**Background**

Vineyard estates and contractors cannot find enough drivers for spraying, and tractors compact wet alleys. They need a driverless, four-wheeled sprayer that straddles one row of vines. We build welded farm machinery and plan 60 a year.

**Goals**

- Treat the equivalent of two whole rows in each pass, on foliage from 0.5 to 1.4 m high.
- Apply at least 350 l/ha at 3.5 km/h, at 5 bar.
- Carry at least 170 litres of mix, reckoned as 200 kg, and a tenth of that volume in clean rinsing water.
- Work 5 hours on a charge, on level grass.
- Climb a 20% slope fully loaded.
- Change rows on a headland 7 m deep.

**Constraints**

- Rows stand 2.0 m apart. Canopies are up to 400 mm wide, and posts up to 1.4 m high. Keep a passage 750 mm wide and 1.4 m high clear over the row.
- For the trailer and the shed: at most 6.0 m long, 2.3 m wide, 3.5 m high and 2,300 kg dry.
- If it touches a person or post in a wheel's path at 3.5 km/h, it must stop before any hard part arrives, on slopes up to 15%. It may work more slowly on steeper ground.
- Whatever carries the nozzles beside the vines must give way to 200 N at a height of 1.4 m, from ahead, behind or the side.
- Batteries are 51.2 V, to suit the estates' chargers. Electrical units are sealed to IP65.
- It works in rain, dust, and copper and sulphur sprays.
- Works cost: at most €60,000 each, with €50,000 for all tooling.
- Our only milling spindle is light and has little torque at low speed, so machining after welding must be light.

**Design reasoning**

**Two rows' worth from over one row**

The wheels run in the alleys on both sides of the straddled row. I can spray that row's two faces, plus the near face of each neighbour: four faces, or two rows. Spraying three whole rows would put a bar beyond each neighbour, about 2.5 m out. That wing would be 1.9 m long and stand at least 4.0 m high when folded up, against 3.5 m allowed. So each wing is 960 mm long. Its bar hangs 1,560 mm from the middle and sprays outward; a second bar at 530 mm sprays inward.

Each bar has five 80° cone nozzles, 200 mm apart, from 0.55 to 1.35 m high. The outer tips stand 177 mm from the neighbour's foliage, so a cone spreads 177 × tan 40° = 149 mm and covers 0.40 to 1.50 m. The inner bars have 267 mm and cover more. Twenty nozzles at 0.5 l/min make 10 l/min. At 58 m/min over 4 m, that is 430 l/ha. The pump gives 20 l/min at 5 bar, and the other half stirs the tank.

One big tank on the deck would put 200 kg above 1.9 m. I hang a 94 litre tank on each side instead, with a battery under each. Rinse water, 20 litres, hangs under the pump tray.

**Corners that steer, drive and spring**

Loaded, the robot is 1,850 + 200 + 20 kg, so a wheel carries 5.1 kN on average. With front steering at 40° of lock and a wheelbase of 2,780 mm, the outer front wheel alone would draw a circle of 2 × 2.78 / sin 40° = 8.6 m. The headland is 7 m. So all four wheels steer, ±60°; at 59° the robot turns on the spot.

- **Steering.** Scrubbing a standing tyre takes about 5.1 kN × 0.8 × 0.1 m = 410 Nm. A 750 W servo gives 2.4 Nm × 80 × 80/17 × 0.85, about 750 Nm, and twice that at peak. The steering axis runs through the tyre's centre, so the wheel load puts no moment on the slewing ring. A side force of 3 kN, which is 0.6 of the wheel load, puts 4.6 kNm on it, which the ring's maker must confirm.
- **Drive.** A 20% slope and 8% rolling drag need 0.28 × 20.3 kN × 0.497 m / 4 = 706 Nm per wheel. A 3 kW motor behind a 90:1 hub gives 780 Nm continuously.
- **Springing.** A rigid frame would lift a wheel on rough ground. Each leg therefore slides ±50 mm on two rods, against a 44 N/mm spring that carries 3.5 kN at rest. With the side force, the harder-worked rod sees about 3.4 kNm at its socket. A 35 mm rod would reach 810 MPa. At 45 mm it is 380 MPa, and tempered 42CrMo4 of that size yields at 650.

The bushes sit 396 mm apart. At rest the spring's offset presses them with 3.5 × 205/396 = 1.8 kN at each level, and the leg's own weight adds to that. At a friction of 0.08 this holds back about 0.4 kN, against 2.2 kN of spring change each way. Rated drive torque makes it 0.8 kN. The 3 kN side force adds 0.08 × 3 × (1.32 + 0.92) / 0.396 = 1.4 kN to the 0.4, and while it lasts, the spring brings the leg back only to within 1.8 / 0.044 = 41 mm of rest.

**A frame without patterns**

Cast arms would need patterns and the same machined seats. At 60 robots I use laser-cut plate and box section in S355 and S235, welded and powder coated. The side beams are 100 × 200 × 4 mm. The arms are shut boxes, held by eight M14 bolts between clevis plates at the full depth of the beam. With 3 kN at the tyre I estimate 140 MPa at the corners of the servo's window, still to be tested.

Welding pulls plates, so the ring and gearbox seats are milled afterwards. A leg's bush seats are milled first; the boring head then only skims 0.08 mm a side, which our spindle can do. The foot is welded on only after that, because it would stand in the spindle's way.

Covers are folded 5052 sheet. Corner pods and tanks are rotomoulded HDPE, since their moulds are cheap. The servo cap alone is injection moulded, at 240 a year. Rings, drives, servos, actuators, batteries, pump and valves are bought.

**Folding, and giving way**

A link beside each wing closes a parallelogram, so the outer bar stays parallel to the boom's carrier at every fold angle. Screw actuators of 6.8 kN move the boom. The tilt needs about 110 kg × 9.81 × 0.6 m = 650 Nm and has 1,400. A wing needs roughly 250 Nm, by estimated masses, and has 900. Tilting the folded boom back 17° brings its height from 3.32 to 3.11 m.

Each bar hangs from two crossed friction hinges that slip at 40 Nm. A sprung hinge would swing back at whoever pushed it; this one should stay put, though right back the bar's weight alone comes up to those 40 Nm, and a switch stops the robot at 5°.

Each wheel has a padded bar ahead and behind that slides 300 mm. At 3.5 km/h the stop takes 10 mm for the switch, 78 mm of delay and 120 mm of braking at a grip of 0.4: 208 mm. Down 15% it takes 282 mm. Down 20% it would take about 330 mm, so the safety controller holds the robot to 3 km/h there, and to 2 km/h on slopes over 22%. The 282 mm leave only 18 to spare, and a safety bumper should have about a fifth over its stop. So the slide must grow to 282 × 1.2 = 338, say 340 mm, which puts the bars 497 + 340 = 837 mm from steering axes that stand only 825 mm from the robot's middle. Square across, such bars would meet, so the steering ends at 60°. Longer rods alone are not enough: in a turn on the spot they would carry the bars, as now bent, 4 mm past the robot's middle. The bars and their tabs must be reshaped to clear the tyres, and each other in that turn, and the stop posts, which catch the yoke only at 100°, must move in.

**Leads, hoses and building order**

Leads reach each corner through its arm. Those for the leg run down the hollow steering axis and hang in one loose bow. The bow takes the travel, and the twist spreads over 0.7 m of loose lead. Hoses run from each tank through a cock, selector, filter, pump and regulator to four section valves.

The frame is welded and coated first, then wired. Corners are built on the bench and bolted in, and then get their shrouds, bumpers, wheels and pods. Tanks and batteries slide in from the side and come out the same way. The rear module follows, then the boom with its bars, whose hinges are set to slip at 40 Nm.

**Against the brief**

- Two rows per pass, 0.5 to 1.4 m: met, 0.40 to 1.50 m at the worse bars.
- Rate: met, 430 l/ha at 5 bar.
- Mix and rinse water: met, 188 and 20 litres.
- Five hours: to be tested. I estimate 2.8 kW, or 14 kWh of the 20.5 on board.
- 20% slope: not yet shown. Rated torque is enough, 780 Nm for 706, as long as the drag is 8% and the dry mass stays under 2,050 kg; the drag must be measured on grass.
- Headland: met, a 6.4 m circle with the wings out.
- Passage: met, 877 mm wide with the wheels straight, and over 750 mm up to 7° of steering, beyond which the bumpers reach in, so the controller allows no more over a row; 1.55 m high, and 1.50 m on full bump.
- Transport size: met, about 5.3 × 2.1 × 3.1 m.
- Dry mass: 1,850 kg by estimate, to be weighed.
- Stopping: missed, as the slide has only 18 mm to spare at 3.5 km/h down 15%, where it should have 56, and those 18 hang on a grip that I only assume; the longer slide is to be proved on wet grass.
- Giving way: close, with 7% to spare at worst on an estimated mass and friction. A bar starts to slip at 40 / 0.43 = 93 N fore and aft and 40 / 0.35 = 114 N sideways, 1.4 m high. As it swings out, its own weight adds to that: about 6 kg, centred 0.6 m under the lower hinge, make it (40 + 6 × 9.81 × 0.6 × sin 40°) / 0.35 = 179 N at the side stop, and at most (40 + 40) / 0.43 = 186 N fore and aft. Hinges that slip at 60 Nm would take 236 N at the side stop. The force over the whole swing is to be tested, and whether the bars stay put on rough ground, and when pushed right back, where their weight alone puts 40 Nm on the upper hinge. So its lugs must stop a bar at 50° instead of 85°, where the weight puts 40 × sin 50° = 31 Nm on it.
- 51.2 V: met. IP65: met by rating for most units under the deck and for the board's cover. The deck itself is only a rain cover that drains. The contactors, drives, servos, actuators, pump, selector, regulator, aerials, status lamp, and home and level sensors carry no rating yet and are to be tested.
- Weather and sprays: to be tested. Coated steel, stainless bars and plastic tanks serve it. Copper pits bare aluminium, so the bumper rods, spring cups and tank straps must be anodised.
- Light machining: met for the bush seats; the ring seats, 3 mm deep, need a trial cut in thin passes.
- Cost and tooling: not costed. Parts and moulds must be priced against the €60,000 and €50,000 before release. Laser-cut weldments, rotomoulding and a single injection mould serve both.

I accept some weaknesses. A full load lasts only 19 minutes at full flow. The boom has no height or width setting, so only the swivelling nozzles adapt to the canopy. A bar that has been pushed aside must be set back by hand.

The model that follows still has the short bumper slide, with its bars not yet reshaped, the bumper rods, spring cups and tank straps bare, the stop posts at 100°, and the nozzle bars' back stop at 85°. I won't release it until these are put right; the two steering limits, 60° and the one over a row, are software, and must be in before the first run.

design.py (build123d, millimetres) builds the pieces and their assembly, and ends with product, the parts list, where each made piece names the folder of its shop programs. Its other words: bodies: what moves as one, the first standing still; joins: how the copies of a body hold; joints: a tree, each at 0 in the pose drawn; stops: copies that meet at the end of a range; loops: pins that close a linkage; couples: gears, screws, belts and cables; rolls: how it runs on the floor; springs: their two ends; cables: drawn only; order: each copy with the way it comes from, and how far; show: about six seconds of the product at work; along: threaded on before the wire is fixed; carries: the load of its use; yearly: how many are made in a year; spec: the ratings, loads, sizes and flows of such a product; drives: what moves each axis; tools: tool points with their payload. Part 1 of 5:

FILE: design.py
"""Straddle vineyard spraying robot: four steered, sprung and driven wheels under a portal, two side bodies, and a folding boom."""

import math
from functools import cache

from build123d import *


# ---------------------------------------------------------------- sizes
# In these sizes +x is the way of travel and +y the robot's left; HEADING turns the whole robot to face -y. Box sections are (width, height, wall).
HEADING = Rot(0, 0, -90)
CLEAR = {4: 4.5, 5: 5.5, 6: 6.6, 8: 9, 10: 11, 12: 13.5, 14: 15.5, 16: 17.5, 20: 22}
COVER_T, SHEET_T = 2, 3  # aluminium covers; steel sheet and lids
GROMMET_D, LEAD_D, LIMITER_D = 50, 14, 8  # holes for looms, for single leads, and for the sleeves that carry screws through plastic
RIVET_D, CLINCH_D = 9, 8.7  # holes for the M6 rivet nuts and clinch nuts that give thin walls their threads
SHIM_T, SHIM_TAB = 4, 34  # the room with which arms and rear module go on, and the grip of the shim that then fills it
ROD_THREAD, PIN_THREAD, STRAP_THREAD = (16, 2, 30), (10, 1.5, 22), (6, 1, 12)  # size, pitch and depth

# Portal frame and deck
AXIS_X, AXIS_Y, SPLAY = 1390, 825, 15
BEAM = (100, 200, 4)
BEAM_Z, BEAM_Y, BEAM_HALF, CROSS_X = 1565, 547, 1055, 900
BEAM_TOP, BEAM_IN, BEAM_OUT = BEAM_Z + BEAM[1], BEAM_Y - BEAM[0] / 2, BEAM_Y + BEAM[0] / 2
BEAM_MID, CABLE_X = BEAM_Z + BEAM[1] / 2, 720
DECK_X, DECK_Y, DECK_Z, FACE_Y, WALL_X = 1160, BEAM_OUT + SHEET_T, 1950, 405, 1090
WALL_TOP, RIM = DECK_Z - SHEET_T, 30
SEAM_X, BOW, BOW_XS, BOW_ROW, BOW_YS = 800, (60, 30, 3), (800, -460), 15, (-380, 0, 380)
LID_XS, LID_Y, LID_END_X, LID_END_YS = (-1040, -850, -520, -170, 170, 520, 850, 1040), DECK_Y - 18, DECK_X - 18, (-300, 0, 300)
HATCH_AT, HATCH, HATCH_LAP = (225, 330), (790, 460), 24
HATCH_RISE, HATCH_EAVE, HATCH_SEAT = 25, 6, 16
HATCH_SPOTS = [(x, y * (HATCH[1] - HATCH_LAP) / 2) for x in (-370, 0, 370) for y in (-1, 1)]
HANDLE_AT, HANDLE_SPAN = (-85, -90), 120
WHIP_SPOTS, STUB_AT, PUCK_AT = [(715, 20 + 115 * k) for k in range(5)], (700, -120), (905, 370)
CORNER_ZS, CORNER_X, CORNER_Y = (BEAM_Z + 41, WALL_TOP - 41), 1072, 388
VENT_Y, VENT, VENT_ZS = 562, (50, 8), range(45, 91, 15)  # slots above the corner cover's middle, and as many below
LAMP_Z, LAMP_YS, LAMP_XS, LAMP_SPAN = 1630, (-190, 190), (-90, 285), 270
CAMERA_Z, CAMERA_SPAN, STATUS_Z = 1860, 110, 1925
CLEVIS_T, CLEVIS_X = 12, (770, 1050)
HITCH_Y, HITCH_T, HITCH_HOLES = 300, 12, [(-1220, 1620), (-1220, 1860)]
HITCH_OUT, HITCH_IN = HITCH_Y - SHIM_T, HITCH_Y - SHIM_T - HITCH_T
REAR_PORT_YS, REAR_PORT_Z = (-190, -70, 10, 70, 130, 190), 1880
SOUNDER_Z, PANEL_HOLE = 1700, 16.5  # the sounder on the deck's rear end, and the hole for an M16 stud
FLOOR_X, FLOOR_Y, FLOOR_PORT_Y, PACK_PORT = 880, 520, 468, -90

# Equipment on the deck floor: centre, and the spacing of its four screws. Fuses and contactors lie under the hatch
CONTACTORS = {"first": (480, 200), "second": (290, 200), "charge": (290, 330)}
CONTACTOR, FUSES, CONVERTER = (CONTACTORS["first"], (100, 50)), ((10, 300), (220, 140)), ((-260, 130), (200, 100))
COMPUTER, SAFETY, RADIO = ((-270, -130), (260, 140)), ((-610, -110), (220, 140)), ((600, 0), (170, 110))
LOGIC_CONVERTER, STOP_RECEIVER = ((-260, 290), (140, 80)), ((560, -180), (110, 70))
BOARD, BOARD_SPAN, STANDOFF, BOARD_T = (120, 80), (110, 70), (7.1, 10), 1.6
BOARD_COVER, COVER_EAR, COVER_WALL, ENTRY, ENTRY_YS = (136, 96, 40), 78, 3, (108, 28), (-27, 27)  # each row of plugs passes through a slot
PORT_XS, PORT_H = (-40, -20, 0, 20, 40), 12
BOARD_PORTS = [(x, y) for y in ENTRY_YS for x in PORT_XS]  # upright plugs J1 to J10 of the valve board
PORT_LEADS = (6, 6, 6, 9, 12, 8, 8, 8, 6, 8)  # the diameter of the lead at each

# Side bodies
BODY_X, BODY_Y, BODY_Z = (0, 920), 747, 745
BODY_MID, BODY_IN = sum(BODY_X) / 2, BODY_X[1] - BODY_X[0] - 2 * SHEET_T
SHOULDER, COVER_TOP = ((BODY_Y, 1490), (BEAM_OUT, 1570)), 1602
SLOPE = (SHOULDER[1][1] - SHOULDER[0][1]) / (BODY_Y - BEAM_OUT)
POST, POST_XS, POST_TOP = (50, 50, 3), (18, 650, 820), 1720
TRAY_Z, SHELF_Z, LIP, STRAP_Z, STRAP = 773, 1025, 28, 1330, (20, 30)
SHELF_Y, STRAP_Y = (BEAM_IN + BODY_Y) / 2, BODY_Y - STRAP[0] / 2
COVER_XS, COVER_W, COVER_SPAN, NOSE_X, NOSE_W, NOSE_SPAN = (182, 550), 364, 260, 828, 184, 120
COVER_ZS, COVER_TOP_Z = (TRAY_Z - 17, SHELF_Z - 17, STRAP_Z), 1589
COVER_SCREWS = [x + s * COVER_SPAN / 2 for x in COVER_XS for s in (-1, 1)] + [NOSE_X + s * NOSE_SPAN / 2 for s in (-1, 1)]
FILLER_X, FILLER_D, FILLER_H = 680, 60, 33
FILLER_BORE, STRAINER_L, VENT_Z, OVERFLOW_X = 42, 150, 16, -115  # the vent's hose ends outside, under the side body
END_BOX, END_BOX_Y, END_BOX_Z, END_BOX_SPAN, END_GLAND = (70, 76, 56), 615, 1400, 96, (18, 34)  # charge inlet or key switch
STOP_AT, STOP_BRACKET = (-52, 845, 1100), (95, 155, 130)  # a stop button faces outward, level with the tyres' outer faces
DRAIN_Z, DRAIN_BOSS, DRAIN_THREAD = SHELF_Z - 23, (48, 8), (24, 1.5)  # the tank's outlet runs under its shelf to a cock; its clips clear the battery by 9
END_SPOTS = [spot for s in (-1, 1) for spot in ((END_BOX_Y, END_BOX_Z + s * END_BOX_SPAN / 2), (SHELF_Y + s * END_BOX_SPAN / 2, DRAIN_Z))]
END_PORT_X, SUCTION_X = -45, -150
RINSE_AT, LEVEL_AT = (110, 440), (70, 36)  # rinsing head and level sensor in the tank's inner wall, from the middle of its floor
# Battery leads, return hose, rinse hose, the boxes' leads, suction hose
FLOOR_PORTS = [(x, s * FLOOR_PORT_Y) for s in (1, -1) for x in (BODY_MID + s * PACK_PORT, BODY_MID, BODY_MID + s * RINSE_AT[0], END_PORT_X, SUCTION_X)]
COVER_HANDLE, LINER_PORT = (640, 1352), (90, (440, 1165))
LINER_T, LINER_R, LINER_X, LINER_TOP, LINER_ZS = 4, 10, (-4, 672), 1555, (800, 1150, 1500)
TANK_L, TANK_H, TANK_WALL, TANK_R, TANK_DROP = 878, 506, 4, 12, 40  # 94 litres
TANK_W, JET_H, TANK_LID_Y, TANK_HOLES = 243, 42, 172, (50, 25, 32)
CLEAN_Z, CLEAN_BORE, CLEAN_D, CLEAN_SINK, CLEAN_NECK = 150, 150, 170, 20, 15  # a cleaning lid lies sunk in the tank's outer wall, behind the middle cover
# The tank lies on its shelf and against the posts, and has foam on all other sides. 10 to each end stop and to the strap, and 7 to the covers,
# take 1% of moulding, 3 of welding and 3 of heat
TANK_STOP, TANK_STOP_Z, STRAP_GAP, STRAP_PAD_L = (160, 40, 8), SHELF_Z + 40, 10, 800
PAD, TOP_PAD_XS, TOP_PAD_Y, END_PAD, END_PAD_Z = (100, 60), (130, 560), 545, (160, 100), SHELF_Z + 125
PACK, PACK_FEET, PACK_GRIP_X = (890, 236, 200), (760, 140), 280  # sixteen 200 Ah cells in a row, each on its narrow side
SLIDE_STRIP, STRIP_SPAN, STRIP_SINK = (60, 236, 3), 210, 9.4  # on acetal, 160 N draw a battery out
PACK_Z = TRAY_Z + SLIDE_STRIP[2]

# Arms, pods and steering; x runs out along the arm from the steering axis
PLATE_T, WEB_T, WEB_Y, ARM_Y, ARM_ROOT, ARM_NOSE = 15, 8, 64, 78, -580, -20
ARM_BOLTS, ARM_PIN = [(-540, -40), (-540, 40), (-440, -30), (-440, 30)], (-490, 0)
ARM_TOP, ARM_RIB, ARM_RIB_ZS = BEAM_TOP - SHIM_T, (-555, -395, 40), (1645, 1705)
# The arm is a shut box from its bolts to the ring: one top plate that widens round the servo, two bulkheads, and round cable holes at half height
ARM_WIDE, SERVO_WINDOW, BULKHEAD_XS, WEB_PORT_X = 112, (150, 124, 30), (-412, -116), -290
WEB_H = ARM_TOP - BEAM_Z - 2 * PLATE_T
ARM_MID = (BEAM_Z + ARM_TOP) / 2
MODULE, PINION_TEETH, RING_TEETH, BACKLASH = 4, 17, 80, 0.25
PINION_X, PINION_Z, PINION_W = -MODULE * (PINION_TEETH + RING_TEETH) / 2, 1520, 40
SHAFT_D, SHAFT_COLLAR, KEY, KEY_SEAT, KEYWAY_TO = 32, 40, (10, 8, 36), 11, 19.3  # DIN 6885 key for a 32 shaft: 92 MPa at rated torque
SERVO_PILOT, SERVO_PCD, SERVO_Z = 110, 130, BEAM_Z + PLATE_T  # size 120 planetary flange
INNER_PCD, OUTER_PCD, RING_BOLTS, RING_Z, RACE_D = 190, 270, 8, 1495, 230
RING_BORE, RING_D, RING_SEAT, RING_DOWEL = 150, 300, 3, (0, -OUTER_PCD / 2)  # each ring is centred in a seat that is milled after welding
INNER_SEAT, OUTER_SEAT = (RING_BORE - 0.1, RACE_D + 8), (RACE_D - 8, RING_D + 0.1)
ARM_TOOLING, YOKE_TOOLING = [(-300, 0), (128, -35), (128, 35)], [(-110, 150), (150, 100), (0, -80)]  # fixture holes
STEER, STEER_STOP, LUG_HALF, LUG_RS, LUG_T = 60, 100, 15, (164, 190), 20  # over a row the controller allows only 7; past its range, a lug on the yoke meets a post, as yet only at 100
STOP_POST, STOP_POST_R = (20, 40, 65), 178
HOME_AT, GUARD_X, GUARD_Y, GUARD_Z, GUARD_SCREWS = (140, 0), (-236, -164), 48, 1505, [(-222, -62), (-222, 62)]
CONTROLLER_AT, CONTROLLER_FEET = (-145, ARM_MID), (130, 124)
POD_Z, POD_TOP, POD_WALL, POD_R, POD_DRAFT = 1535, 1820, 4, 14, 3
POD_SPACER_L = POD_TOP - POD_WALL - ARM_TOP
POD_SIDE = [(-350, POD_TOP), (0, POD_TOP), (238, 1667), (196, POD_Z), (-290, POD_Z), (-350, 1600)]
POD_PLAN = [(-370, 122), (-120, 191), (50, 191), (260, 160)]
POD_NOTCH, POD_WINDOW, DOME_X = (168, 1772), 132, 60
CAP_X, CAP, CAP_WALL, CAP_SPAN, POD_SCREWS = -206, (240, 160, 200), 3, (232, 112), [(-35, -42), (-35, 42)]

# Yoke and leg; x runs along the wheel, y toward the tunnel
YOKE_Z = RING_Z - PLATE_T
ROD_XS, ROD_Y, ROD_D, TRAVEL = (-120, 250), 240, 45, 50
SOCKET_D, SOCKET_L, BUMP_L, SKIRT_T, SKIRT_H = 70, 55, 25, 5, 50
# PTFE-lined bushes 396 apart: at a friction of 0.08 they hold back 0.4 kN standing and 0.8 kN at rated torque, against 2.2 kN of spring each way
GUIDE_D, GUIDE_BORE, GUIDE_SEAT, GUIDE_L, GUIDE_BUSH_L, WIPER = 65, 48, 50, 460, 50, (55, 7)
GUIDE_BUSH_D = GUIDE_SEAT + 0.07  # s9 in H7
GUIDE_TOP = YOKE_Z - SOCKET_L - BUMP_L - TRAVEL
ROD_L = YOKE_Z - (GUIDE_TOP - GUIDE_L - TRAVEL)
COLUMN, COLUMN_Y, LEG_T, FOOT_Z, HEAD_T, HEAD_ZS = (150, 150, 5), 205, 8, 622, 12, (1060, 1317)
LEG_OUT, LEG_IN, LEG_WAY = COLUMN_Y - COLUMN[1] / 2, COLUMN_Y + COLUMN[1] / 2, (145, 205)
# The leads to a leg hang in one bow from the steering axis to a level grip: its bearing from the wheel's plane, its reach and its height.
# 410 long, the bow bends to R100 at the least over the whole travel, and stays 65 from the yoke floor's edge
BOW_ANGLE, BOW_REACH, BOW_Z = 28, 290, 1296
LEG_LEADS = {"U": (10, 8, 0), "V": (10, -4, 7), "W": (10, -4, -7), "brake": (8, -15, 0), "bumper": (5, 8, 12), "stop": (5, 8, -12)}  # diameter, and place along and across the bow
SPRING_D, SPRING_WIRE, SPRING_COILS, SPRING_FREE, SPRING_FITTED, CUP_T = 110, 14, 10, 380, 300, 8  # 44 N/mm
SPRING_Z = YOKE_Z - CUP_T - SPRING_FITTED
CUP_H, CUP_SCREW_XS, CUSHION, EYE_Z, EYE_FORK = CUP_T + 10, (-32, 32), (22, 34, 5), 26, 30  # the strut has a rubber cushion above and a rubber eye below
EYE_HOLE, EYE_WAY = 12.2, 25  # for the eye's screw, in its lug and through the column
AXLE_Z, TYRE_W, RIM_R = 497, 210, 305  # 8.3-24 on a W7 rim
DRIVE_PILOT, DRIVE_SEAT, DRIVE_PCD, DRIVE_BOLTS, GUSSET_X = 190, 190.2, 230, 8, 124
HUB_TOOLING = [(0, -150), (-105, 100), (105, 100)]  # fixture holes for boring
HUB_FACE, HUB_PILOT, STUD_PCD, STUDS, DISC_T = 10, 94, 140, 5, 8  # 5 x M14 on 140 wheel centre
SHROUD_TOP, SHROUD_HEM, SHROUD_FOOT, SHROUD_Y, SHROUD_X, SHROUD_HEEL = 1340, 960, 750, 352, (-350, 410), -200
HEEL_SPOT = (-45, 790)
SHROUD_RIM, SHROUD_RIM_X = 36, 180
SPACER_SPOTS = [(x, z) for x in (-45, 45) for z in (1000, 1270)] + [HEEL_SPOT]
PANEL_SPOTS = [(x, z) for x in (-45, 45) for z in (1110, 1235)]
SEAM_SPOTS = [(x, z) for x in (-318, 390) for z in (1040, 1280)]
SPACER_L = SHROUD_Y - COVER_T - LEG_IN
CORNER_STOP = (345, 1120)  # a stop button at each corner of the robot, on the shroud's outer panel
VISOR_T, VISOR_SCREWS, LIDAR_AT, LIDAR_PCD = 4, [(195, 120), (195, 200), (255, 165)], (360, 250), 50

# Each wheel has a bumper bar ahead and behind, on two rods that slide either way against one spring: 45 N to start, 165 N at the end
# The switch opens in the first 10, and the brakes act 0.08 s later. From the safely limited 3.5 km/h the stop takes 208 on damp grass (grip 0.4), and 282 down a damp 15%
# The steering's peak of 1,910 N at a bar bends the rods to 190 MPa, and they spring back; their pins stand upright, where that bending is nil
BUMPER_GIVE, BUMPER_Y, BUMPER_Z, BUMPER_BOLTS, CARRIER_T = 300, 177, 295, [(-115, 345), (115, 345)], 15
BUMPER_ROD_D, BUMPER_ROD_HALF, BUMPER_ROD_Z, BUMPER_THREAD, CROSS_PIN, MAGNET, MAGNET_HOLE = 30, 765, 32, (8, 1.25, 22), (6, 40), (6, 18), 6.1
BUMPER_SPRING, BUMPER_WINDOW = (40, 3, 42, 600), 480  # diameter, wire, coils, free length; and its length as fitted
BUMPER_GUIDE, BUMPER_GUIDE_BOLT, GUIDE_LIMITER_D, SWITCH = (20, 55, 152), 65, 10, (70, 25, 13)
BUMPER_PIN_XS = (BUMPER_WINDOW + CROSS_PIN[0]) / 2, (BUMPER_WINDOW + CROSS_PIN[0]) / 2 + BUMPER_GUIDE[0] + BUMPER_GIVE  # at the spring, and for the stop
BUMPER_D, BUMPER_WALL, BUMPER_R, BUMPER_YS, BUMPER_WING, BUMPER_SWEEP, BUMPER_PAD = 25, 2.5, 60, (-130, 214), 164, 35, (44, 270)
BUMPER_X = BUMPER_ROD_HALF + LEG_T + BUMPER_D / 2

# Rear module
REAR_T, BAR, LAMP_BAR, LAMP_BAR_L, TIE_BAR, TIE_BAR_L = 5, (50, 50, 3), (-2090, 2105), 1860, (-1200, 2020), 880
STRUT_BAR, BEACON_Y = (-1335, 1800), 710
REAR_STOP = (640, 1660)  # a stop button faces the boom from the foot of each valve panel
HOOD_X, HOOD_Z, HOOD_SCREW_XS, HOOD_SCREW_Z = (-1950, -1340), 2150, (-1880, -1645, -1410), 2124
PUMP_TRAY_X, PUMP_TRAY_L, PUMP_TRAY_Z = -1660, 500, 1733
PUMP, FILTER, REGULATOR = ((-1760, 170), (200, 100)), ((-1510, 170), (120, 100)), ((-1790, -170), (150, 90))
VALVE_BOARD, SELECTOR = ((-1540, -170), BOARD_SPAN), ((-1660, 265), (420, 40))
RINSE_TANK, RINSE_FEET, RINSE_DROP, RINSE_NECK, RINSE_TAIL = (440, 400, 130), (340, 140), 16, (-290, 95), (-290, 170, -70)  # 20 litres of clean water under the tray
PANEL_X, PANEL_FOOT, PANEL_Y, STAY, STAY_L, STAY_LEAN = LAMP_BAR[0] - BAR[0] / 2, 1620, 800, (30, 30, 3), 450, 12
VALVE_BOX = ((490, 2015), (290, 60))

# Boom; in the carrier's frame the origin is the tilt axis, x points forward and z up the wings
TILT_AT, TILT, TILT_LEVER, TILT_BASE = (-2060, 1990), 17, 220, (-1395, 1800)
BOOM_X, BOOM_BEAM, BOOM_HALF, BOOM_ARM, BOOM_ARM_Y, BOOM_ARM_NOSE = -570, (50, 80, 3), 580, (40, 80, 3), 180, 38
TILT_TUBE_D, TILT_TUBE_BORE = 42.4, 28.2  # seamless tube
CHEEK_T, FORK, LUG_FORK, PLAY = 5, BOOM_BEAM[0], 40, 1
PIN_D, BOSS_D, BUSH_D, BUSH_FLANGE, CLEVIS_D, WASHER_T = 25, 40, 30, 3, 12, 4
WING_AT, WING_L, WING_LEAN, WING_HALF, FOLD = (430, 270), 960, 3, 90, 90
WING_RAIL, WING_END, RUNG, RUNG_ZS = (40, 30, 3), (40, 60, 3), (30, 30, 2), (190, 385, 575, 770)
LINK_AT, LINK, LINK_BUSH_D, LINK_END = (115, -115), (25, 25), 16, 20
RAM_FOOT, RAM_HEAD = (-170, 130), (-170, 720)
TIP_TOP, TIP_YS, BAR_Y, BAR_TOP = 100, (-170, 195), 170, 90
STEM, DROP_Y, DROP_TOP, HINGE_Z, STEM_END = (FORK, FORK, 3), 530, -BOOM_BEAM[1] / 2, -160, 60
DROP_L, WING_HINGE = DROP_TOP - HINGE_Z - STEM_END, HINGE_Z - WING_AT[1]
NOZZLE_BAR, HANGER, BAR_CAP_T = (50, 30, 3), (FORK, FORK, 2), 3
WELD_SOCKET, BUTTON_SOCKET, BAR_PORT_D = (18, 14), (26, 18), 10
# At work each nozzle bar hangs from a knuckle 1.8 m over the ground, and gives way rearward, forward and to both sides. Disc springs press each hinge's two linings
# with 3.4 kN, so that it slips at 40 Nm: 30 N at the bar's foot, 93 N at chest height. A switch stops the robot at 5 degrees, and the bar should stay until it is set back by hand, which is to be tested
BREAK_BACK, SIDE_GIVE = (-35, 85), (-40, 40)
KNUCKLE_W, KNUCKLE_DROP, KNUCKLE_TAIL, KNUCKLE_HOLE, KNUCKLE_BOLT = 45, 80, 45, 16.5, (16, 90)
LINING_T, STOP_PIN, STOP_PIN_R, TRIP_R = (FORK - KNUCKLE_W) / 2, (8, 60), 33, 36
DISC_SPRING, DISC_SPRINGS = (40, 16.3, 2, 2.6), 3  # diameter, bore, thickness, and height as fitted; free, it is 3.1 high
NOZZLE_ZS, WET_TOP, BAR_L = range(480, 1281, 200), 462, 1320
HANGER_TOP = KNUCKLE_DROP + STEM_END


# ---------------------------------------------------------------- sketches and features that many pieces use
def outline(points, r=0, plane=Plane.XY):
    """A face through (x, y) corners, rounded by r or by a corner's own third number."""
    with BuildSketch(plane) as sketch:
        Polygon(*[p[:2] for p in points], align=None)
        for p in points:
            if radius := p[2] if len(p) > 2 else r:
                fillet(sketch.vertices().sort_by_distance((p[0], p[1], 0))[0], radius)
    return sketch.sketch


def pad(x0, x1, y0, y1, r=0, plane=Plane.XY):
    return outline([(x0, y0), (x1, y0), (x1, y1), (x0, y1)], r, plane)


def discs(d, spots=((0, 0),), plane=Plane.XY):
    with BuildSketch(plane) as sketch:
        with Locations(*spots):
            Circle(d / 2)
    return sketch.sketch


def hexagon(flats, z=0):
    with BuildSketch(Plane.XY.offset(z)) as sketch:
        RegularPolygon(flats / 2, 6, major_radius=False)
    return sketch.sketch


def bent(points, t, plane=Plane.XY, r=None):
    """The section of a bent sheet: points run along one face, the metal lies to their left, the inside radius is r or t."""
    r, ways = r or t, [(Vector(b) - Vector(a)).normalized() for a, b in zip(points, points[1:])]
    near, far = [], []
    for point, a, b in zip(points, ways[:1] + ways, ways + ways[-1:]):
        turn, other = a.cross(b).Z, Vector(point) + Vector(-a.Y - b.Y, a.X + b.X) * (t / (1 + a.dot(b)))
        radii = (0, 0) if abs(turn) < 1e-6 else (r + t, r) if turn > 0 else (r, r + t)
        near.append((*point, radii[0]))
        far.append((other.X, other.Y, radii[1]))
    return outline(near + far[::-1], plane=plane)


def box_section(size, z=0):
    width, height, wall = size
    with BuildSketch(Plane.XY.offset(z)) as sketch:
        RectangleRounded(width, height, 2 * wall)
        RectangleRounded(width - 2 * wall, height - 2 * wall, wall, mode=Mode.SUBTRACT)
    return sketch.sketch


def cut(sketch, depth=3000):
    """Takes the sketch out of the piece, so deep to each side of its plane."""
    extrude(sketch, depth, both=True, mode=Mode.SUBTRACT)


def drill(d, spots=((0, 0),), plane=Plane.XY, depth=3000):
    cut(discs(d, spots, plane), depth)


def turned(profile):
    """Revolves (radius, z) corners about z."""
    revolve(outline(profile, plane=Plane.XZ), Axis.Z)


def turned_groove(d, z0, z1):
    revolve(pad(d / 2, d, z0, z1, plane=Plane.XZ), Axis.Z, mode=Mode.SUBTRACT)


def tapped(d, pitch, depth, z, way):
    """The (radius, z) corners of a blind thread from the face at z, with its core hole and drill point."""
    core = (d - pitch) / 2
    return [(d / 2, z), (d / 2, z + way * depth), (core, z + way * depth), (core, z + way * (depth + 3 * pitch)), (0, z + way * (depth + 3 * pitch + 0.6 * core))]


def gear(teeth, z=0):
    """Involute teeth of 20 degrees, the first one on +x."""
    pitch, angle = MODULE * teeth / 2, math.radians(20)
    base, root, tip = pitch * math.cos(angle), pitch - 1.25 * MODULE, pitch + MODULE
    involute = lambda a: math.tan(a) - a
    half = lambda r: (math.pi * MODULE - BACKLASH * 2) / (4 * pitch) + involute(angle) - involute(math.acos(min(base / r, 1)))
    polar = lambda r, a: Vector(r * math.cos(a), r * math.sin(a), z)
    start, step, edges = max(base, root), 2 * math.pi / teeth, []
    radii = [start + (tip - start) * f for f in (0, 0.1, 0.3, 0.6, 1)]
    for k in range(teeth):
        for side in (-1, 1):
            edges.append(Edge.make_spline([polar(r, k * step + side * half(r)) for r in radii]))
            if root < base:
                edges.append(Edge.make_line(polar(root, k * step + side * half(root)), polar(base, k * step + side * half(base))))
        edges.append(Edge.make_three_point_arc(*[polar(tip, k * step + side * half(tip)) for side in (-1, 0, 1)]))
        edges.append(Edge.make_three_point_arc(polar(root, k * step + half(root)), polar(root, (k + 0.5) * step), polar(root, (k + 1) * step - half(root))))
    face = Face(Wire(edges))
    return face.fillet_2d(0.45 * MODULE, [v for v in face.vertices() if math.hypot(v.X, v.Y) < root + 0.01]) if root < base else face


def circle_spots(pcd, count, centre=(0, 0)):
    return [(centre[0] + pcd / 2 * math.cos(a), centre[1] + pcd / 2 * math.sin(a)) for a in ((k + 0.5) * 2 * math.pi / count for k in range(count))]


def grid(centre, span):
    return [(centre[0] + i * span[0] / 2, centre[1] + j * span[1] / 2) for i in (-1, 1) for j in (-1, 1)]


def ears(centre):
    return [(centre[0] + s * COVER_EAR, centre[1]) for s in (-1, 1)]


def swung(point, degrees):
    a = math.radians(degrees)
    return point[0] * math.cos(a) - point[1] * math.sin(a), point[0] * math.sin(a) + point[1] * math.cos(a)


def side_plane(y=0):
    """Sketch in (x, z) at y; its normal is -y."""
    return Plane.XZ.offset(-y)


def end_plane(x=0):
    """Sketch in (y, z) at x; its normal is +x."""
    return Plane.YZ.offset(x)


# ---------------------------------------------------------------- portal frame and deck
def side_beam(hand):
    """Along z, with y up; the outer face is on the side of hand."""
    outer = end_plane(hand * BEAM[0] / 2)
    with BuildPart() as p:
        extrude(box_section(BEAM), BEAM_HALF, both=True)
        drill(GROMMET_D, [(0, -CABLE_X), (0, CABLE_X)], end_plane())  # cable ways to the arms
        drill(LEAD_D, [(LAMP_Z - BEAM_MID, x) for x in LAMP_XS], end_plane())
        drill(RIVET_D, [(LAMP_Z - BEAM_MID, x + s * LAMP_SPAN / 2) for x in LAMP_XS for s in (-1, 1)], outer, 10)
        drill(RIVET_D, [(COVER_TOP_Z - BEAM_MID, x) for x in COVER_SCREWS[:4]], outer, 10)
    return p.part


@cache
def make_left_beam():
    return side_beam(1)


@cache
def make_right_beam():
    return side_beam(-1)


@cache
def make_cross_beam():
    with BuildPart() as p:
        extrude(box_section(BEAM), BEAM_IN, both=True)
        drill(8, [(0, 0)], side_plane(-BEAM[1] / 2), 10)  # vent and drain
    return p.part


def on_arm(spot):
    """A place on the front left arm, in the frame's x and y."""
    x, y = swung(spot, SPLAY)
    return AXIS_X + x, AXIS_Y + y


@cache
def make_clevis_plate():
    x0, x1 = CLEVIS_X
    with BuildPart() as p:
        extrude(outline([(x0, BEAM_IN, 0), (x1, BEAM_IN, 0), (x1, BEAM_OUT, 0), (996, 800), (800, 750), (x0, BEAM_OUT, 0)], 30), CLEVIS_T)
        drill(CLEAR[14], [on_arm(s) for s in ARM_BOLTS])
        drill(12, [on_arm(ARM_PIN)])
    return p.part


@cache
def make_clevis_shim():
    """Takes up the arm's play in its clevis; of the set of thicknesses only the nominal one is drawn"""
    with BuildPart() as p:
        extrude(pad(ARM_ROOT + 15, ARM_BOLTS[2][0] + 25, -WEB_Y, WEB_Y, 10), SHIM_T)
        extrude(pad(ARM_PIN[0] - 15, ARM_PIN[0] + 15, 0, WEB_Y + SHIM_TAB, 6), SHIM_T)
        drill(CLEAR[14], ARM_BOLTS + [ARM_PIN])
    return p.part


@cache
def make_hitch_shim():
    """Takes up the rear module's play on its hitch; of the set of thicknesses only the nominal one is drawn"""
    (x, low), (_, high) = HITCH_HOLES
    with BuildPart() as p:
        extrude(pad(x - 30, x + 30, low - 30, high + 30, 10), SHIM_T)
        extrude(pad(x - 15, x + 15, low - 30 - SHIM_TAB, low, 6), SHIM_T)
        drill(CLEAR[20], HITCH_HOLES)
    return p.part


@cache
def make_hitch_plate():
    beam = -CROSS_X - BEAM[0] / 2
    with BuildPart() as p:
        extrude(outline([(beam, BEAM_Z + 10, 0), (beam, BEAM_TOP - 10, 0), (-1140, 1900), (-1260, 1900), (-1260, BEAM_Z + 10)], 25), HITCH_T)
        drill(CLEAR[20], HITCH_HOLES)
    return p.part


@cache
def make_hitch_diaphragm():
    """Stands in the cross beam behind a hitch plate, and hands its moment to all four walls. It is welded all round from the beam's open end"""
    x, y = (size / 2 - BEAM[2] - 0.2 for size in BEAM[:2])
    with BuildPart() as p:
        extrude(pad(-x, x, -y, y, BEAM[2] + 1), HITCH_T)
        drill(20)  # vent
    return p.part


@cache
def make_floor():
    step = CLEVIS_X[0] - 5
    half = [(FLOOR_X, -BEAM_IN + 2), (FLOOR_X, BEAM_IN - 2), (step, BEAM_IN - 2), (step, FLOOR_Y)]
    with BuildPart() as p:
        extrude(outline(half + [(-x, y) for x, y in half[:1:-1]] + [(-x, -y) for x, y in half] + [(x, -y) for x, y in half[:1:-1]]), SHEET_T)
        for x in POST_XS:
            for s in (-1, 1):
                cut(pad(x - POST[0] / 2 - 0.5, x + POST[0] / 2 + 0.5, s * (BEAM_IN - POST[1] - 0.5), s * (BEAM_IN + 0.5)))
        drill(GROMMET_D, FLOOR_PORTS)
        units = [FUSES, CONVERTER, LOGIC_CONVERTER, COMPUTER, SAFETY, RADIO, STOP_RECEIVER] + [(centre, CONTACTOR[1]) for centre in CONTACTORS.values()]
        drill(RIVET_D, [spot for unit in units for spot in grid(*unit)])
    return p.part


@cache
def make_deck_wall():
    """Its outer face is y = 0."""
    with BuildPart() as p:
        extrude(bent([(0, BEAM_Z + 20), (0, WALL_TOP), (-RIM, WALL_TOP)], SHEET_T, end_plane()), WALL_X, both=True)
        notch = [(CLEVIS_X[0] - 3, BEAM_TOP - 30), (CLEVIS_X[0] - 3, BEAM_TOP + CLEVIS_T + 1), (BEAM_HALF, BEAM_TOP + CLEVIS_T + 1), (BEAM_HALF, BEAM_Z)]
        cut(outline(notch + [(-x, z) for x, z in notch[::-1]], plane=side_plane()), 10)
        drill(RIVET_D, [(s * CORNER_X, z) for s in (-1, 1) for z in CORNER_ZS], side_plane(), 10)
        drill(RIVET_D, [(x, LID_Y - DECK_Y) for x in LID_XS], Plane.XY.offset(WALL_TOP), 10)
    return p.part


def end_panel():
    """The deck's end, its outer face at x = 0, with a rim for the lid and a flange under the cross beam."""
    under = BEAM_Z - SHEET_T
    with BuildPart() as p:
        extrude(bent([(CROSS_X - DECK_X, under), (0, under), (0, WALL_TOP), (-RIM, WALL_TOP)], SHEET_T, side_plane()), FACE_Y, both=True)
        drill(RIVET_D, [(s * CORNER_Y, z) for s in (-1, 1) for z in CORNER_ZS], end_plane(), 10)
        drill(RIVET_D, [(LID_END_X - DECK_X, y) for y in LID_END_YS], Plane.XY.offset(WALL_TOP), 10)
    return p.part


@cache
def make_front_panel():
    with BuildPart() as p:
        add(end_panel())
        drill(RIVET_D, [(y + s * LAMP_SPAN / 2, LAMP_Z) for y in LAMP_YS for s in (-1, 1)] + [(s * CAMERA_SPAN / 2, CAMERA_Z) for s in (-1, 1)], end_plane(), 10)
        drill(LEAD_D, [(y, LAMP_Z) for y in LAMP_YS] + [(0, CAMERA_Z)], end_plane(), 10)
        drill(12.5, [(0, STATUS_Z)], end_plane(), 10)
    return p.part


@cache
def make_rear_panel():
    with BuildPart() as p:
        add(end_panel())
        for s in (-1, 1):
            cut(pad(s * (HITCH_IN - 0.5), s * (HITCH_OUT + 0.5), BEAM_Z + 9.5, 1900.5, plane=end_plane()), 10)
        drill(GROMMET_D, [(-y, REAR_PORT_Z) for y in REAR_PORT_YS], end_plane(), 10)
        drill(PANEL_HOLE, [(0, SOUNDER_Z)], end_plane(), 10)
    return p.part


@cache
def make_roof_bow():
    with BuildPart() as p:
        extrude(box_section(BOW), DECK_Y - RIM, both=True)
        drill(RIVET_D, [(s * BOW_ROW, y) for s in (-1, 1) for y in BOW_YS], side_plane(BOW[1] / 2), 10)
    return p.part


@cache
def make_corner_cover():
    """Around the deck's corner, which is the origin."""
    low, high = BEAM_Z - WALL_TOP, WALL_TOP - BEAM_Z
    with BuildPart() as p:
        extrude(bent([(BEAM_HALF - DECK_X, 0), (WALL_X + 2 - DECK_X, 0), (0, FACE_Y + 2 - DECK_Y), (0, CORNER_Y - 14 - DECK_Y)], COVER_T), high / 2, both=True)
        drill(CLEAR[6], [(CORNER_X - DECK_X, z - BEAM_Z + low / 2) for z in CORNER_ZS], side_plane(), 5)
        drill(CLEAR[6], [(CORNER_Y - DECK_Y, z - BEAM_Z + low / 2) for z in CORNER_ZS], end_plane(), 5)
        slant = Vector(WALL_X + 2 - DECK_X, DECK_Y - FACE_Y - 2)
        with BuildSketch(Plane(Vector(slant.X, 0) + slant * ((VENT_Y - DECK_Y) / slant.Y), x_dir=slant, z_dir=(slant.Y, -slant.X, 0))) as vents:
            with Locations(*[(0, s * z) for s in (1, -1) for z in VENT_ZS]):
                SlotOverall(*VENT)
        cut(vents.sketch, 5)
    return p.part


def lid(x0, x1, end):
    """A lid from x0 to x1 with drip edges at its sides, and cut corners at the deck's end."""
    edge = DECK_Y + 4 + SHEET_T
    with BuildPart() as p:
        extrude(pad(x0, x1, -DECK_Y, DECK_Y), SHEET_T)
        drip = sorted((x1 if end < 0 else x0, end * (BEAM_HALF - 5)))
        extrude(bent([(edge, -18), (edge, SHEET_T), (-edge, SHEET_T), (-edge, -18)], SHEET_T, end_plane(drip[0])), drip[1] - drip[0])
        for s in (-1, 1):
            cut(outline([(end * (WALL_X + 4), s * DECK_Y), (end * (DECK_X + 4), s * FACE_Y), (end * (DECK_X + 4), s * DECK_Y)]))
        drill(CLEAR[6], [spot for spot in LID_SPOTS if x0 < spot[0] < x1])
    return p.part


LID_ROWS = {**{("side", s): [(x, s * LID_Y) for x in LID_XS] for s in (-1, 1)}, **{("end", e): [(e * LID_END_X, y) for y in LID_END_YS] for e in (-1, 1)},
            **{("bow", x): [(x + s * BOW_ROW, y) for s in (-1, 1) for y in BOW_YS] for x in BOW_XS}}
LID_SPOTS = sum(LID_ROWS.values(), [])


@cache
def make_main_lid():
    with BuildPart() as p:
        add(lid(-DECK_X - 2, SEAM_X - 2, -1))
        (x, y), half = HATCH_AT, [size / 2 - HATCH_LAP - HATCH_SEAT for size in HATCH]
        cut(pad(x - half[0], x + half[0], y - half[1], y + half[1], 20))
        drill(CLINCH_D, [(x + i, y + j) for i, j in HATCH_SPOTS])
        drill(CLEAR[12], WHIP_SPOTS + [STUB_AT])
        drill(CLEAR[6], [(HANDLE_AT[0], HANDLE_AT[1] + s * HANDLE_SPAN / 2) for s in (-1, 1)])
    return p.part


@cache
def make_front_lid():
    with BuildPart() as p:
        add(lid(SEAM_X + 2, DECK_X + 2, 1))
        drill(CLEAR[12], [PUCK_AT])
    return p.part


@cache
def make_hatch():
    """A shallow pan, upside down on z = 0, with open corners."""
    (x, y), top = (size / 2 + HATCH_EAVE for size in HATCH), HATCH_RISE + SHEET_T
    with BuildPart() as p:
        for half, length, plane in ((x, y, side_plane()), (y, x, end_plane())):
            extrude(bent([(half, 1), (half, top), (-half, top), (-half, 1)], SHEET_T, plane), length - 3 * SHEET_T, both=True)
        drill(CLEAR[6], HATCH_SPOTS)
    return p.part


# ---------------------------------------------------------------- side bodies
@cache
def make_cradle_post():
    """Stands on z = 0; the liner is screwed to its face at +y."""
    with BuildPart() as p:
        extrude(box_section(POST), POST_TOP - BODY_Z)
        drill(RIVET_D, [(0, z - BODY_Z) for z in LINER_ZS], side_plane(POST[1] / 2), 10)
    return p.part


@cache
def make_front_cradle_end():
    top, knee = BEAM_Z - CLEVIS_T, SHOULDER[0][1] - 3
    with BuildPart() as p:
        extrude(outline([(BEAM_IN, BODY_Z), (BODY_Y, BODY_Z), (BODY_Y, knee), (BODY_Y - (top - knee) / SLOPE, top), (BEAM_IN, top)]), SHEET_T)
        drill(CLEAR[6], [(STRAP_Y, STRAP_Z)])
    return p.part


@cache
def make_rear_cradle_end():
    with BuildPart() as p:
        add(make_front_cradle_end())
        drill(CLINCH_D, END_SPOTS)
        drill(21, [(SHELF_Y, DRAIN_Z)])  # the cock's tail
        _, y, z = shoulder_plane(0, BEAM_IN + TANK_LID_Y, TANK_DROP).origin
        cut(pad(-22, 22, -6, 60, 18, Plane((y, z, 0), x_dir=(1, -SLOPE, 0), z_dir=(0, 0, 1))))  # the overflow hose
    return p.part


@cache
def make_tank_stop():
    length, height, t = TANK_STOP
    with BuildPart() as p:
        extrude(pad(-length / 2, length / 2, -height / 2, height / 2, 12), t)
    return p.part


@cache
def make_stop_bracket():
    """Welded behind the side body; the stop box's face is y = 0."""
    back, reach, height = STOP_BRACKET
    with BuildPart() as p:
        extrude(bent([(0, -reach), (0, 0), (-back, 0)], SHEET_T), height / 2, both=True)
        drill(RIVET_D, [(STOP_AT[0], s * END_BOX_SPAN / 2) for s in (-1, 1)], side_plane(), 10)
    return p.part


@cache
def make_shelf():
    """Carries a battery or a tank; its top is z = 0."""
    half = BODY_Y - SHELF_Y
    with BuildPart() as p:
        extrude(bent([(half, -LIP), (half, 0), (-half, 0), (-half, -LIP)], SHEET_T, end_plane()), BODY_IN / 2, both=True)
        drill(RIVET_D, [(x - BODY_MID, COVER_ZS[0] - TRAY_Z) for x in COVER_SCREWS], side_plane())
        drill(CLEAR[8], grid((0, 0), PACK_FEET))
        drill(4, grid((0, 0), (PACK_FEET[0], STRIP_SPAN)))
        drill(DRAIN_BOSS[0] + 10)  # for the tank's outlet; under the battery it is a drain
    return p.part


@cache
def make_slide_strip():
    width, length, t = SLIDE_STRIP
    with BuildPart() as p:
        extrude(pad(-width / 2, width / 2, -length / 2, length / 2, 6), t)
        drill(CLEAR[8], [(0, s * PACK_FEET[1] / 2) for s in (-1, 1)])
        with Locations(*[(0, s * STRIP_SPAN / 2, t) for s in (-1, 1)]):
            CounterSinkHole(CLEAR[4] / 2, STRIP_SINK / 2, counter_sink_angle=90)
    return p.part


@cache
def make_tank_strap():
    """A bar along z that lies in the tank's groove, and takes the covers' screws at +x."""
    with BuildPart() as hole:
        turned([(0, 0), *tapped(*STRAP_THREAD, 0, -1)])
    with BuildPart() as p:
        extrude(pad(-STRAP[0] / 2, STRAP[0] / 2, -STRAP[1] / 2, STRAP[1] / 2), BODY_IN / 2, both=True)
        with Locations(*[Plane((STRAP[0] / 2, 0, x - BODY_MID), z_dir=(1, 0, 0)) for x in COVER_SCREWS], *[Plane((0, 0, e * BODY_IN / 2), z_dir=(0, 0, e)) for e in (1, -1)]):
            add(hole.part, mode=Mode.SUBTRACT)
    return p.part


def shoulder_plane(x, y, drop=0):
    """On the covers' sloping shoulder, or so far under it, with its normal outward."""
    return Plane((x, y, SHOULDER[0][1] + (BODY_Y - y) * SLOPE - drop), x_dir=(1, 0, 0), z_dir=(0, SLOPE, 1))


@cache
def make_rear_cover():
    """A left side cover, centred on x = 0."""
    with BuildPart() as p:
        extrude(bent([(BEAM_OUT, COVER_TOP), SHOULDER[1], SHOULDER[0], (BODY_Y, BODY_Z)], COVER_T, end_plane()), COVER_W / 2, both=True)
        drill(CLEAR[6], [(s * COVER_SPAN / 2, z) for s in (-1, 1) for z in (*COVER_ZS, COVER_TOP_Z)], side_plane())
    return p.part


def middle_cover(hand):
    with BuildPart() as p:
        add(make_rear_cover())
        drill(FILLER_D + 18, plane=shoulder_plane(hand * (FILLER_X - COVER_XS[1]), BEAM_IN + TANK_LID_Y, TANK_DROP).offset(FILLER_H), depth=10)  # for the tank's cap
        drill(CLEAR[6], [(hand * (COVER_HANDLE[0] - COVER_XS[1]) + s * HANDLE_SPAN / 2, COVER_HANDLE[1]) for s in (-1, 1)], side_plane())
    return p.part


@cache
def make_left_middle_cover():
    return middle_cover(1)


@cache
def make_right_middle_cover():
    return middle_cover(-1)


@cache
def make_front_cover():
    """Its shoulder stops short of the arm's bolts."""
    with BuildPart() as p:
        extrude(bent([(BODY_Y - 75, SHOULDER[0][1] + 75 * SLOPE), SHOULDER[0], (BODY_Y, BODY_Z)], COVER_T, end_plane()), NOSE_W / 2, both=True)
        drill(CLEAR[6], [(s * NOSE_SPAN / 2, z) for s in (-1, 1) for z in COVER_ZS], side_plane())
    return p.part


@cache
def make_tunnel_liner():
    with BuildPart() as p:
        extrude(pad(*LINER_X, BODY_Z, LINER_TOP, LINER_R), LINER_T)
        drill(LIMITER_D, [(x, z) for x in POST_XS[:2] for z in LINER_ZS])
        drill(LINER_PORT[0], LINER_PORT[1:])  # a hand reaches the return hose's clip
    return p.part


CLEAN_SEAT = Plane((0, TANK_W - CLEAN_SINK, CLEAN_Z), x_dir=(0, 0, 1), z_dir=(0, 1, 0))


def tank_body(inset):
    """The tank's skin, or its room: a section with stiffening grooves, drawn out along x. The inner, lower edge is the origin."""
    knee = SHOULDER[0][1] - TANK_DROP - SHELF_Z + SHEET_T * SLOPE
    groove = lambda y, z, way, deep=12, half=10: [(y, z - way * (half + 12), 14), (y - way * deep, z - way * half, 8), (y - way * deep, z + way * half, 8), (y, z + way * (half + 12), 14)]
    low, high, strap = 140, STRAP_Z - SHELF_Z, BEAM_IN + TANK_W - (BODY_Y - STRAP[0] - STRAP_GAP)
    corners = [(0, 0), (TANK_W, 0), *groove(TANK_W, low, 1), *groove(TANK_W, high, 1, strap, STRAP[1] / 2 + 5), (TANK_W, knee), (TANK_W - (TANK_H - knee) / SLOPE, TANK_H), (0, TANK_H),
               *groove(0, high, -1), *groove(0, low, -1)]
    section = outline(corners, TANK_R + 4, end_plane()).face()
    seat, floor = CLEAN_D / 2 + 12 + 0.4 * inset, -inset
    with BuildPart() as sink:
        turned([(0, floor), (seat, floor, 4 + inset), (seat + 2 * CLEAN_SINK, floor + 2 * CLEAN_SINK), (0, floor + 2 * CLEAN_SINK)])
    with BuildPart() as p:
        extrude(Face(section.outer_wire().offset_2d(-inset)) if inset else section, TANK_L / 2 - inset, both=True)
        ends = p.faces().filter_by(Axis.X)
        fillet(ends[0].edges() + ends[1].edges(), TANK_R - inset)
        with Locations(CLEAN_SEAT):
            add(sink.part, mode=Mode.SUBTRACT)
    return p.part


TANK_LID = Plane(shoulder_plane(0, BEAM_IN + TANK_LID_Y, TANK_DROP).origin - Vector(0, BEAM_IN, SHELF_Z), x_dir=(1, 0, 0), z_dir=(0, SLOPE, 1))


@cache
def make_tank():
    with BuildPart() as p:
        add(tank_body(0))
        add(tank_body(TANK_WALL), mode=Mode.SUBTRACT)
        drill(TANK_HOLES[0], [(s * (FILLER_X - BODY_MID), 0) for s in (-1, 1)], TANK_LID, 10)  # filler and vent; they change places in the right tank
        drill(TANK_HOLES[1], [(0, JET_H), RINSE_AT, LEVEL_AT], side_plane(), 10)
        drill(CLEAN_D, plane=CLEAN_SEAT, depth=10)
        drill(TANK_HOLES[2], [(0, SHELF_Y - BEAM_IN)], depth=10)
    return p.part


# ---------------------------------------------------------------- arms, pods and steering
def ring_seat(seat, z):
    revolve(pad(seat[0] / 2, seat[1] / 2, z - RING_SEAT, z + RING_SEAT, plane=Plane.XZ), Axis.Z, mode=Mode.SUBTRACT)


def steering_blank():
    """Two ears carry the stop posts."""
    ear = [(*swung((STOP_POST_R + 14, y), STEER_STOP + LUG_HALF), 6) for y in (STOP_POST[1] + 8, -8)]
    with BuildPart() as p:
        half = [(ARM_ROOT, ARM_Y, 20), (-190, ARM_Y, 60), *ear, (-40, 124, 20), (70, 124, 60), (162, 28, 20)]
        extrude(outline(half + [(x, -y, r) for x, y, r in half[::-1]]), PLATE_T)
        drill(GROMMET_D)
        drill(CLEAR[12], circle_spots(INNER_PCD, RING_BOLTS))
        drill(SERVO_PILOT, [(PINION_X, 0)])
        drill(8, circle_spots(SERVO_PCD, 4, (PINION_X, 0)))
        drill(14, ARM_BOLTS)
        drill(12, [ARM_PIN, HOME_AT])
        drill(6, GUARD_SCREWS)
        drill(CLEAR[6], ARM_TOOLING)
    return p.part


@cache
def make_steering_plate():
    """The ring's seat and the gearbox's are milled in one set-up, which fixes the gears' centres."""
    with BuildPart() as p:
        add(steering_blank())
        ring_seat(INNER_SEAT, 0)
    return p.part


@cache
def make_stop_post():
    width, length, height = STOP_POST
    with BuildPart() as p:
        extrude(pad(-width / 2, width / 2, -length / 2, length / 2), height)
    return p.part


@cache
def make_steering_lug():
    """Around the steering axis, so that its ends meet the posts flat."""
    inner, outer = LUG_RS
    with BuildPart() as p:
        extrude(outline([swung((r, 0), s * LUG_HALF) for r, s in ((inner, -1), (outer, -1), (outer, 1), (inner, 1))], 2), LUG_T)
    return p.part


@cache
def make_arm_rib():
    root, end, width = ARM_RIB
    foot = WEB_Y + WEB_T
    with BuildPart() as p:
        extrude(outline([(root, foot, 0), (end, foot, 0), (end - 15, foot + width), (root + 15, foot + width)], 10), SKIRT_T)
    return p.part

@cache
def make_arm_web():
    low, top = SERVO_Z, SERVO_Z + WEB_H
    with BuildPart() as p:
        extrude(outline([(ARM_ROOT + 20, low), (100, low), (100, low + 30), (ARM_NOSE - 10, top), (ARM_ROOT + 20, top)]), WEB_T)
        drill(GROMMET_D, [(WEB_PORT_X, ARM_MID)])
        drill(6, grid(CONTROLLER_AT, CONTROLLER_FEET))
    return p.part


@cache
def make_arm_bulkhead():
    """Its corners are snipped, to clear the webs' seams and to drain."""
    half = [(WEB_Y - 8, -WEB_H / 2), (WEB_Y, 8 - WEB_H / 2), (WEB_Y, WEB_H / 2 - 8), (WEB_Y - 8, WEB_H / 2)]
    with BuildPart() as p:
        extrude(outline(half + [(-y, z) for y, z in half[::-1]]), WEB_T)
        drill(GROMMET_D)
    return p.part


@cache
def make_arm_top():
    length, width, r = SERVO_WINDOW
    rear, front = PINION_X - length / 2, PINION_X + length / 2
    half = [(ARM_ROOT, ARM_Y, 20), (rear - 24, ARM_Y, 40), (rear + 10, ARM_WIDE, 40), (front + 5, ARM_WIDE, 60), (front + 52, ARM_Y, 40), (ARM_NOSE, ARM_Y, 10)]
    with BuildPart() as p:
        extrude(outline([(x, -y, r) for x, y, r in half] + half[::-1]), PLATE_T)
        cut(pad(rear, front, -width / 2, width / 2, r))
        drill(14, ARM_BOLTS)
        drill(12, [ARM_PIN])
        drill(22, [s for s in circle_spots(INNER_PCD, RING_BOLTS) if s[0] < -INNER_PCD / 4])  # key holes over the ring's screws
        drill(6, grid((CAP_X, 0), CAP_SPAN) + POD_SCREWS)
    return p.part


@cache
def make_pinion():
    with BuildPart() as p:
        extrude(gear(PINION_TEETH), PINION_W, dir=(0, 0, 1))
        drill(SHAFT_D)
        cut(pad(0, KEYWAY_TO, -KEY[0] / 2, KEY[0] / 2))
    return p.part


@cache
def make_end_washer():
    with BuildPart() as p:
        extrude(discs(BOSS_D), WASHER_T)
        drill(CLEAR[10])
    return p.part


@cache
def make_pinion_guard():
    """A tray under the pinion, hung from the steering plate by two feet."""
    (rear, front), foot = GUARD_X, BEAM_Z - COVER_T
    half = [(GUARD_Y, GUARD_Z), (GUARD_Y, foot), (GUARD_Y + 24, foot)]
    with BuildPart() as p:
        extrude(bent([(-y, z) for y, z in half[::-1]] + half, COVER_T, end_plane(rear)), front - rear)
        extrude(bent([(rear - 8, BEAM_Z - 14), (rear - 8, GUARD_Z), (front, GUARD_Z)], COVER_T, side_plane()), GUARD_Y - 7, both=True)
        drill(CLEAR[6], GUARD_SCREWS)
    return p.part


@cache
def pod_core():
    """The pod's facets, one corner radius under its skin."""
    side = outline(POD_SIDE, plane=side_plane()).face().outer_wire().offset_2d(-POD_R, Kind.INTERSECTION)
    plan = [(x, y - POD_R) for x, y in POD_PLAN]
    rise = POD_TOP - POD_Z
    with BuildPart() as p:
        loft([outline([(x, y - lean) for x, y in plan] + [(x, lean - y) for x, y in plan[::-1]], plane=Plane.XY.offset(z))
              for z, lean in ((POD_Z, 0), (POD_TOP, rise * math.tan(math.radians(POD_DRAFT))))], ruled=True)
        extrude(Face(side), 300, both=True, mode=Mode.INTERSECT)
    return p.part


def pod_body(inset):
    with BuildPart() as p:
        add(pod_core())
        offset(amount=POD_R - inset, kind=Kind.ARC)
    return p.part


POD_FALL = (POD_SIDE[1][1] - POD_SIDE[2][1]) / POD_SIDE[2][0]
POD_BACK = Plane((POD_SIDE[0][0], 0, POD_NOTCH[1]), x_dir=(-1, 0, POD_FALL), z_dir=(-POD_FALL, 0, -1))  # parallel to the brow, on which the pod lies to be trimmed
DOME = Plane((DOME_X, 0, POD_TOP - DOME_X * POD_FALL), x_dir=(0, 1, 0), z_dir=(POD_FALL, 0, 1))


@cache
def make_pod():
    with BuildPart() as p:
        add(pod_body(0))
        add(pod_body(POD_WALL), mode=Mode.SUBTRACT)
        cut(pad(-400, 300, -250, 250, plane=Plane.XY.offset(POD_Z)), POD_WALL + 1)  # open underneath
        extrude(pad(-240, 0, -POD_NOTCH[0] / 2, POD_NOTCH[0] / 2, 10, POD_BACK.offset(-12)), 220, mode=Mode.SUBTRACT)  # for the arm
        top = Plane.XY.offset(POD_TOP)
        cut(pad(PINION_X - POD_WINDOW / 2, PINION_X + POD_WINDOW / 2 + 4, -POD_WINDOW / 2, POD_WINDOW / 2, 12, top), 10)
        drill(LIMITER_D, grid((CAP_X, 0), CAP_SPAN) + POD_SCREWS, top, 10)
        drill(12.5, plane=DOME, depth=10)
    return p.part


def cap_body(inset):
    """The cap's skin, or its room: a tower with a bevelled shoulder and a round crown, all with draft."""
    length, width, height = CAP
    tower = lambda step, z: pad(step - length / 2, length / 2 - step, step - width / 2, width / 2 - step, 60 - step, Plane.XY.offset(z))
    with BuildPart() as p:
        loft([tower(inset, 0), tower(inset + 3, height - 36 - inset / 3), tower(inset * 0.6 + 16, height - 18 - inset)], ruled=True)
        turned([(0, height - 30), (58.5 - inset, height - 30), (58 - inset, height - inset, 7 - inset), (0, height - inset)])
    return p.part


@cache
def make_pod_cap():
    """The black hood over the steering servo and its encoder."""
    with BuildPart() as p:
        extrude(pad(-CAP[0] / 2 - 8, CAP[0] / 2 + 8, -CAP[1] / 2 - 1, CAP[1] / 2 + 1, 22), CAP_WALL)
        add(cap_body(0))
        add(cap_body(CAP_WALL), mode=Mode.SUBTRACT)
        drill(LIMITER_D, grid((0, 0), CAP_SPAN), depth=CAP_WALL)
    return p.part


# ---------------------------------------------------------------- yoke and suspension
SKIRT_XS = (ROD_XS[0] - SOCKET_D / 2, ROD_XS[1] + SOCKET_D / 2)
RIB_Y = ROD_Y + SOCKET_D / 2
SKIRT, SKIRT_R = [(SKIRT_XS[1], RIB_Y + SKIRT_T), (SKIRT_XS[1], 135), (65, -155), (-65, -155), (SKIRT_XS[0], -67), (SKIRT_XS[0], RIB_Y + SKIRT_T)], 8


def yoke_outline(*ear):
    rear, front = SKIRT_XS[0] - 13, SKIRT_XS[1] + 13
    return outline([(rear, 285), (rear, -72), (-70, -168), (72, -168), *ear, (front, 130), (front, 285)], 20)


def yoke_blank(hand):
    with BuildPart() as p:
        extrude(yoke_outline((175, -106)), PLATE_T)
        drill(GROMMET_D)
        drill(CLEAR[12], circle_spots(OUTER_PCD, RING_BOLTS))
        drill(8, [RING_DOWEL])
        drill(CLEAR[16], [(x, ROD_Y) for x in ROD_XS])
        drill(BOSS_D + 3, [(0, COLUMN_Y)])  # room for the strut's nut
        drill(CLEAR[8], [(x, COLUMN_Y) for x in CUP_SCREW_XS])
        drill(6, VISOR_SCREWS)
        drill(CLEAR[6], YOKE_TOOLING)
        if hand < 0:
            mirror(about=Plane.XZ, mode=Mode.REPLACE)
    return p.part


def yoke_plate(hand):
    with BuildPart() as p:
        add(yoke_blank(hand))
        ring_seat(OUTER_SEAT, PLATE_T)
    return p.part


@cache
def make_yoke_plate():
    return yoke_plate(1)


@cache
def make_mirrored_yoke_plate():
    return yoke_plate(-1)


@cache
def make_yoke_skirt():
    """A rib that ties both rod sockets to the slewing ring's seat."""
    with BuildPart() as p:
        extrude(bent(SKIRT, SKIRT_T, r=SKIRT_R), SKIRT_H)
    return p.part


@cache
def make_yoke_rib():
    with BuildPart() as p:
        extrude(pad(-SKIRT_T / 2, SKIRT_T / 2, -SKIRT_H / 2, SKIRT_H / 2), SKIRT_XS[1] - SKIRT_XS[0])
    return p.part


@cache
def make_yoke_floor():
    """Shuts the yoke to a box, and holds the sockets' lower ends"""
    with BuildPart() as p:
        extrude(yoke_outline(), SOCKET_L - SKIRT_H)
        drill(SOCKET_D + 0.4, [(x, ROD_Y) for x in ROD_XS])
        drill(SPRING_D + 14, [(0, COLUMN_Y)])
        drill(200)
        drill(22, circle_spots(OUTER_PCD, RING_BOLTS))  # for the ring's screws
    return p.part


def flanged(bore, seat, length, flange_d, flange_t):
    """A flanged bush: the flange lies under z = 0, and the seat leads in at its tip."""
    r, s = bore / 2, seat / 2
    return [(r + 0.5, -flange_t), (flange_d / 2, -flange_t), (flange_d / 2, 0), (s, 0), (s, length - 1), (s - 0.5, length), (r + 0.5, length), (r, length - 0.5), (r, 0.5 - flange_t)]


def sleeve(bore, d, length, edge=0.5):
    """A plain sleeve with all four edges broken."""
    r, s = bore / 2, d / 2
    return [(r + edge, 0), (s - edge, 0), (s, edge), (s, length - edge), (s - edge, length), (r + edge, length), (r, length - edge), (r, edge)]


ROD_SEAT = ROD_D + 0.08
ROD_SOCKET = sleeve(ROD_D - 0.5, SOCKET_D, SOCKET_L, 1)  # as it is welded in, with stock to bore
GUIDE_ROD = [*tapped(*ROD_THREAD, 0, 1)[::-1], (ROD_D / 2 - 1, 0), (ROD_D / 2, 2), (ROD_D / 2, ROD_L - 2), (ROD_D / 2 - 1, ROD_L), *tapped(*ROD_THREAD, ROD_L, -1)]
GUIDE_MOUTH = [(WIPER[0] / 2 + 0.5, 0), (WIPER[0] / 2, 0.5), (WIPER[0] / 2, WIPER[1]), (GUIDE_SEAT / 2 + 0.5, WIPER[1]), (GUIDE_BORE / 2, WIPER[1] + 1.5)]
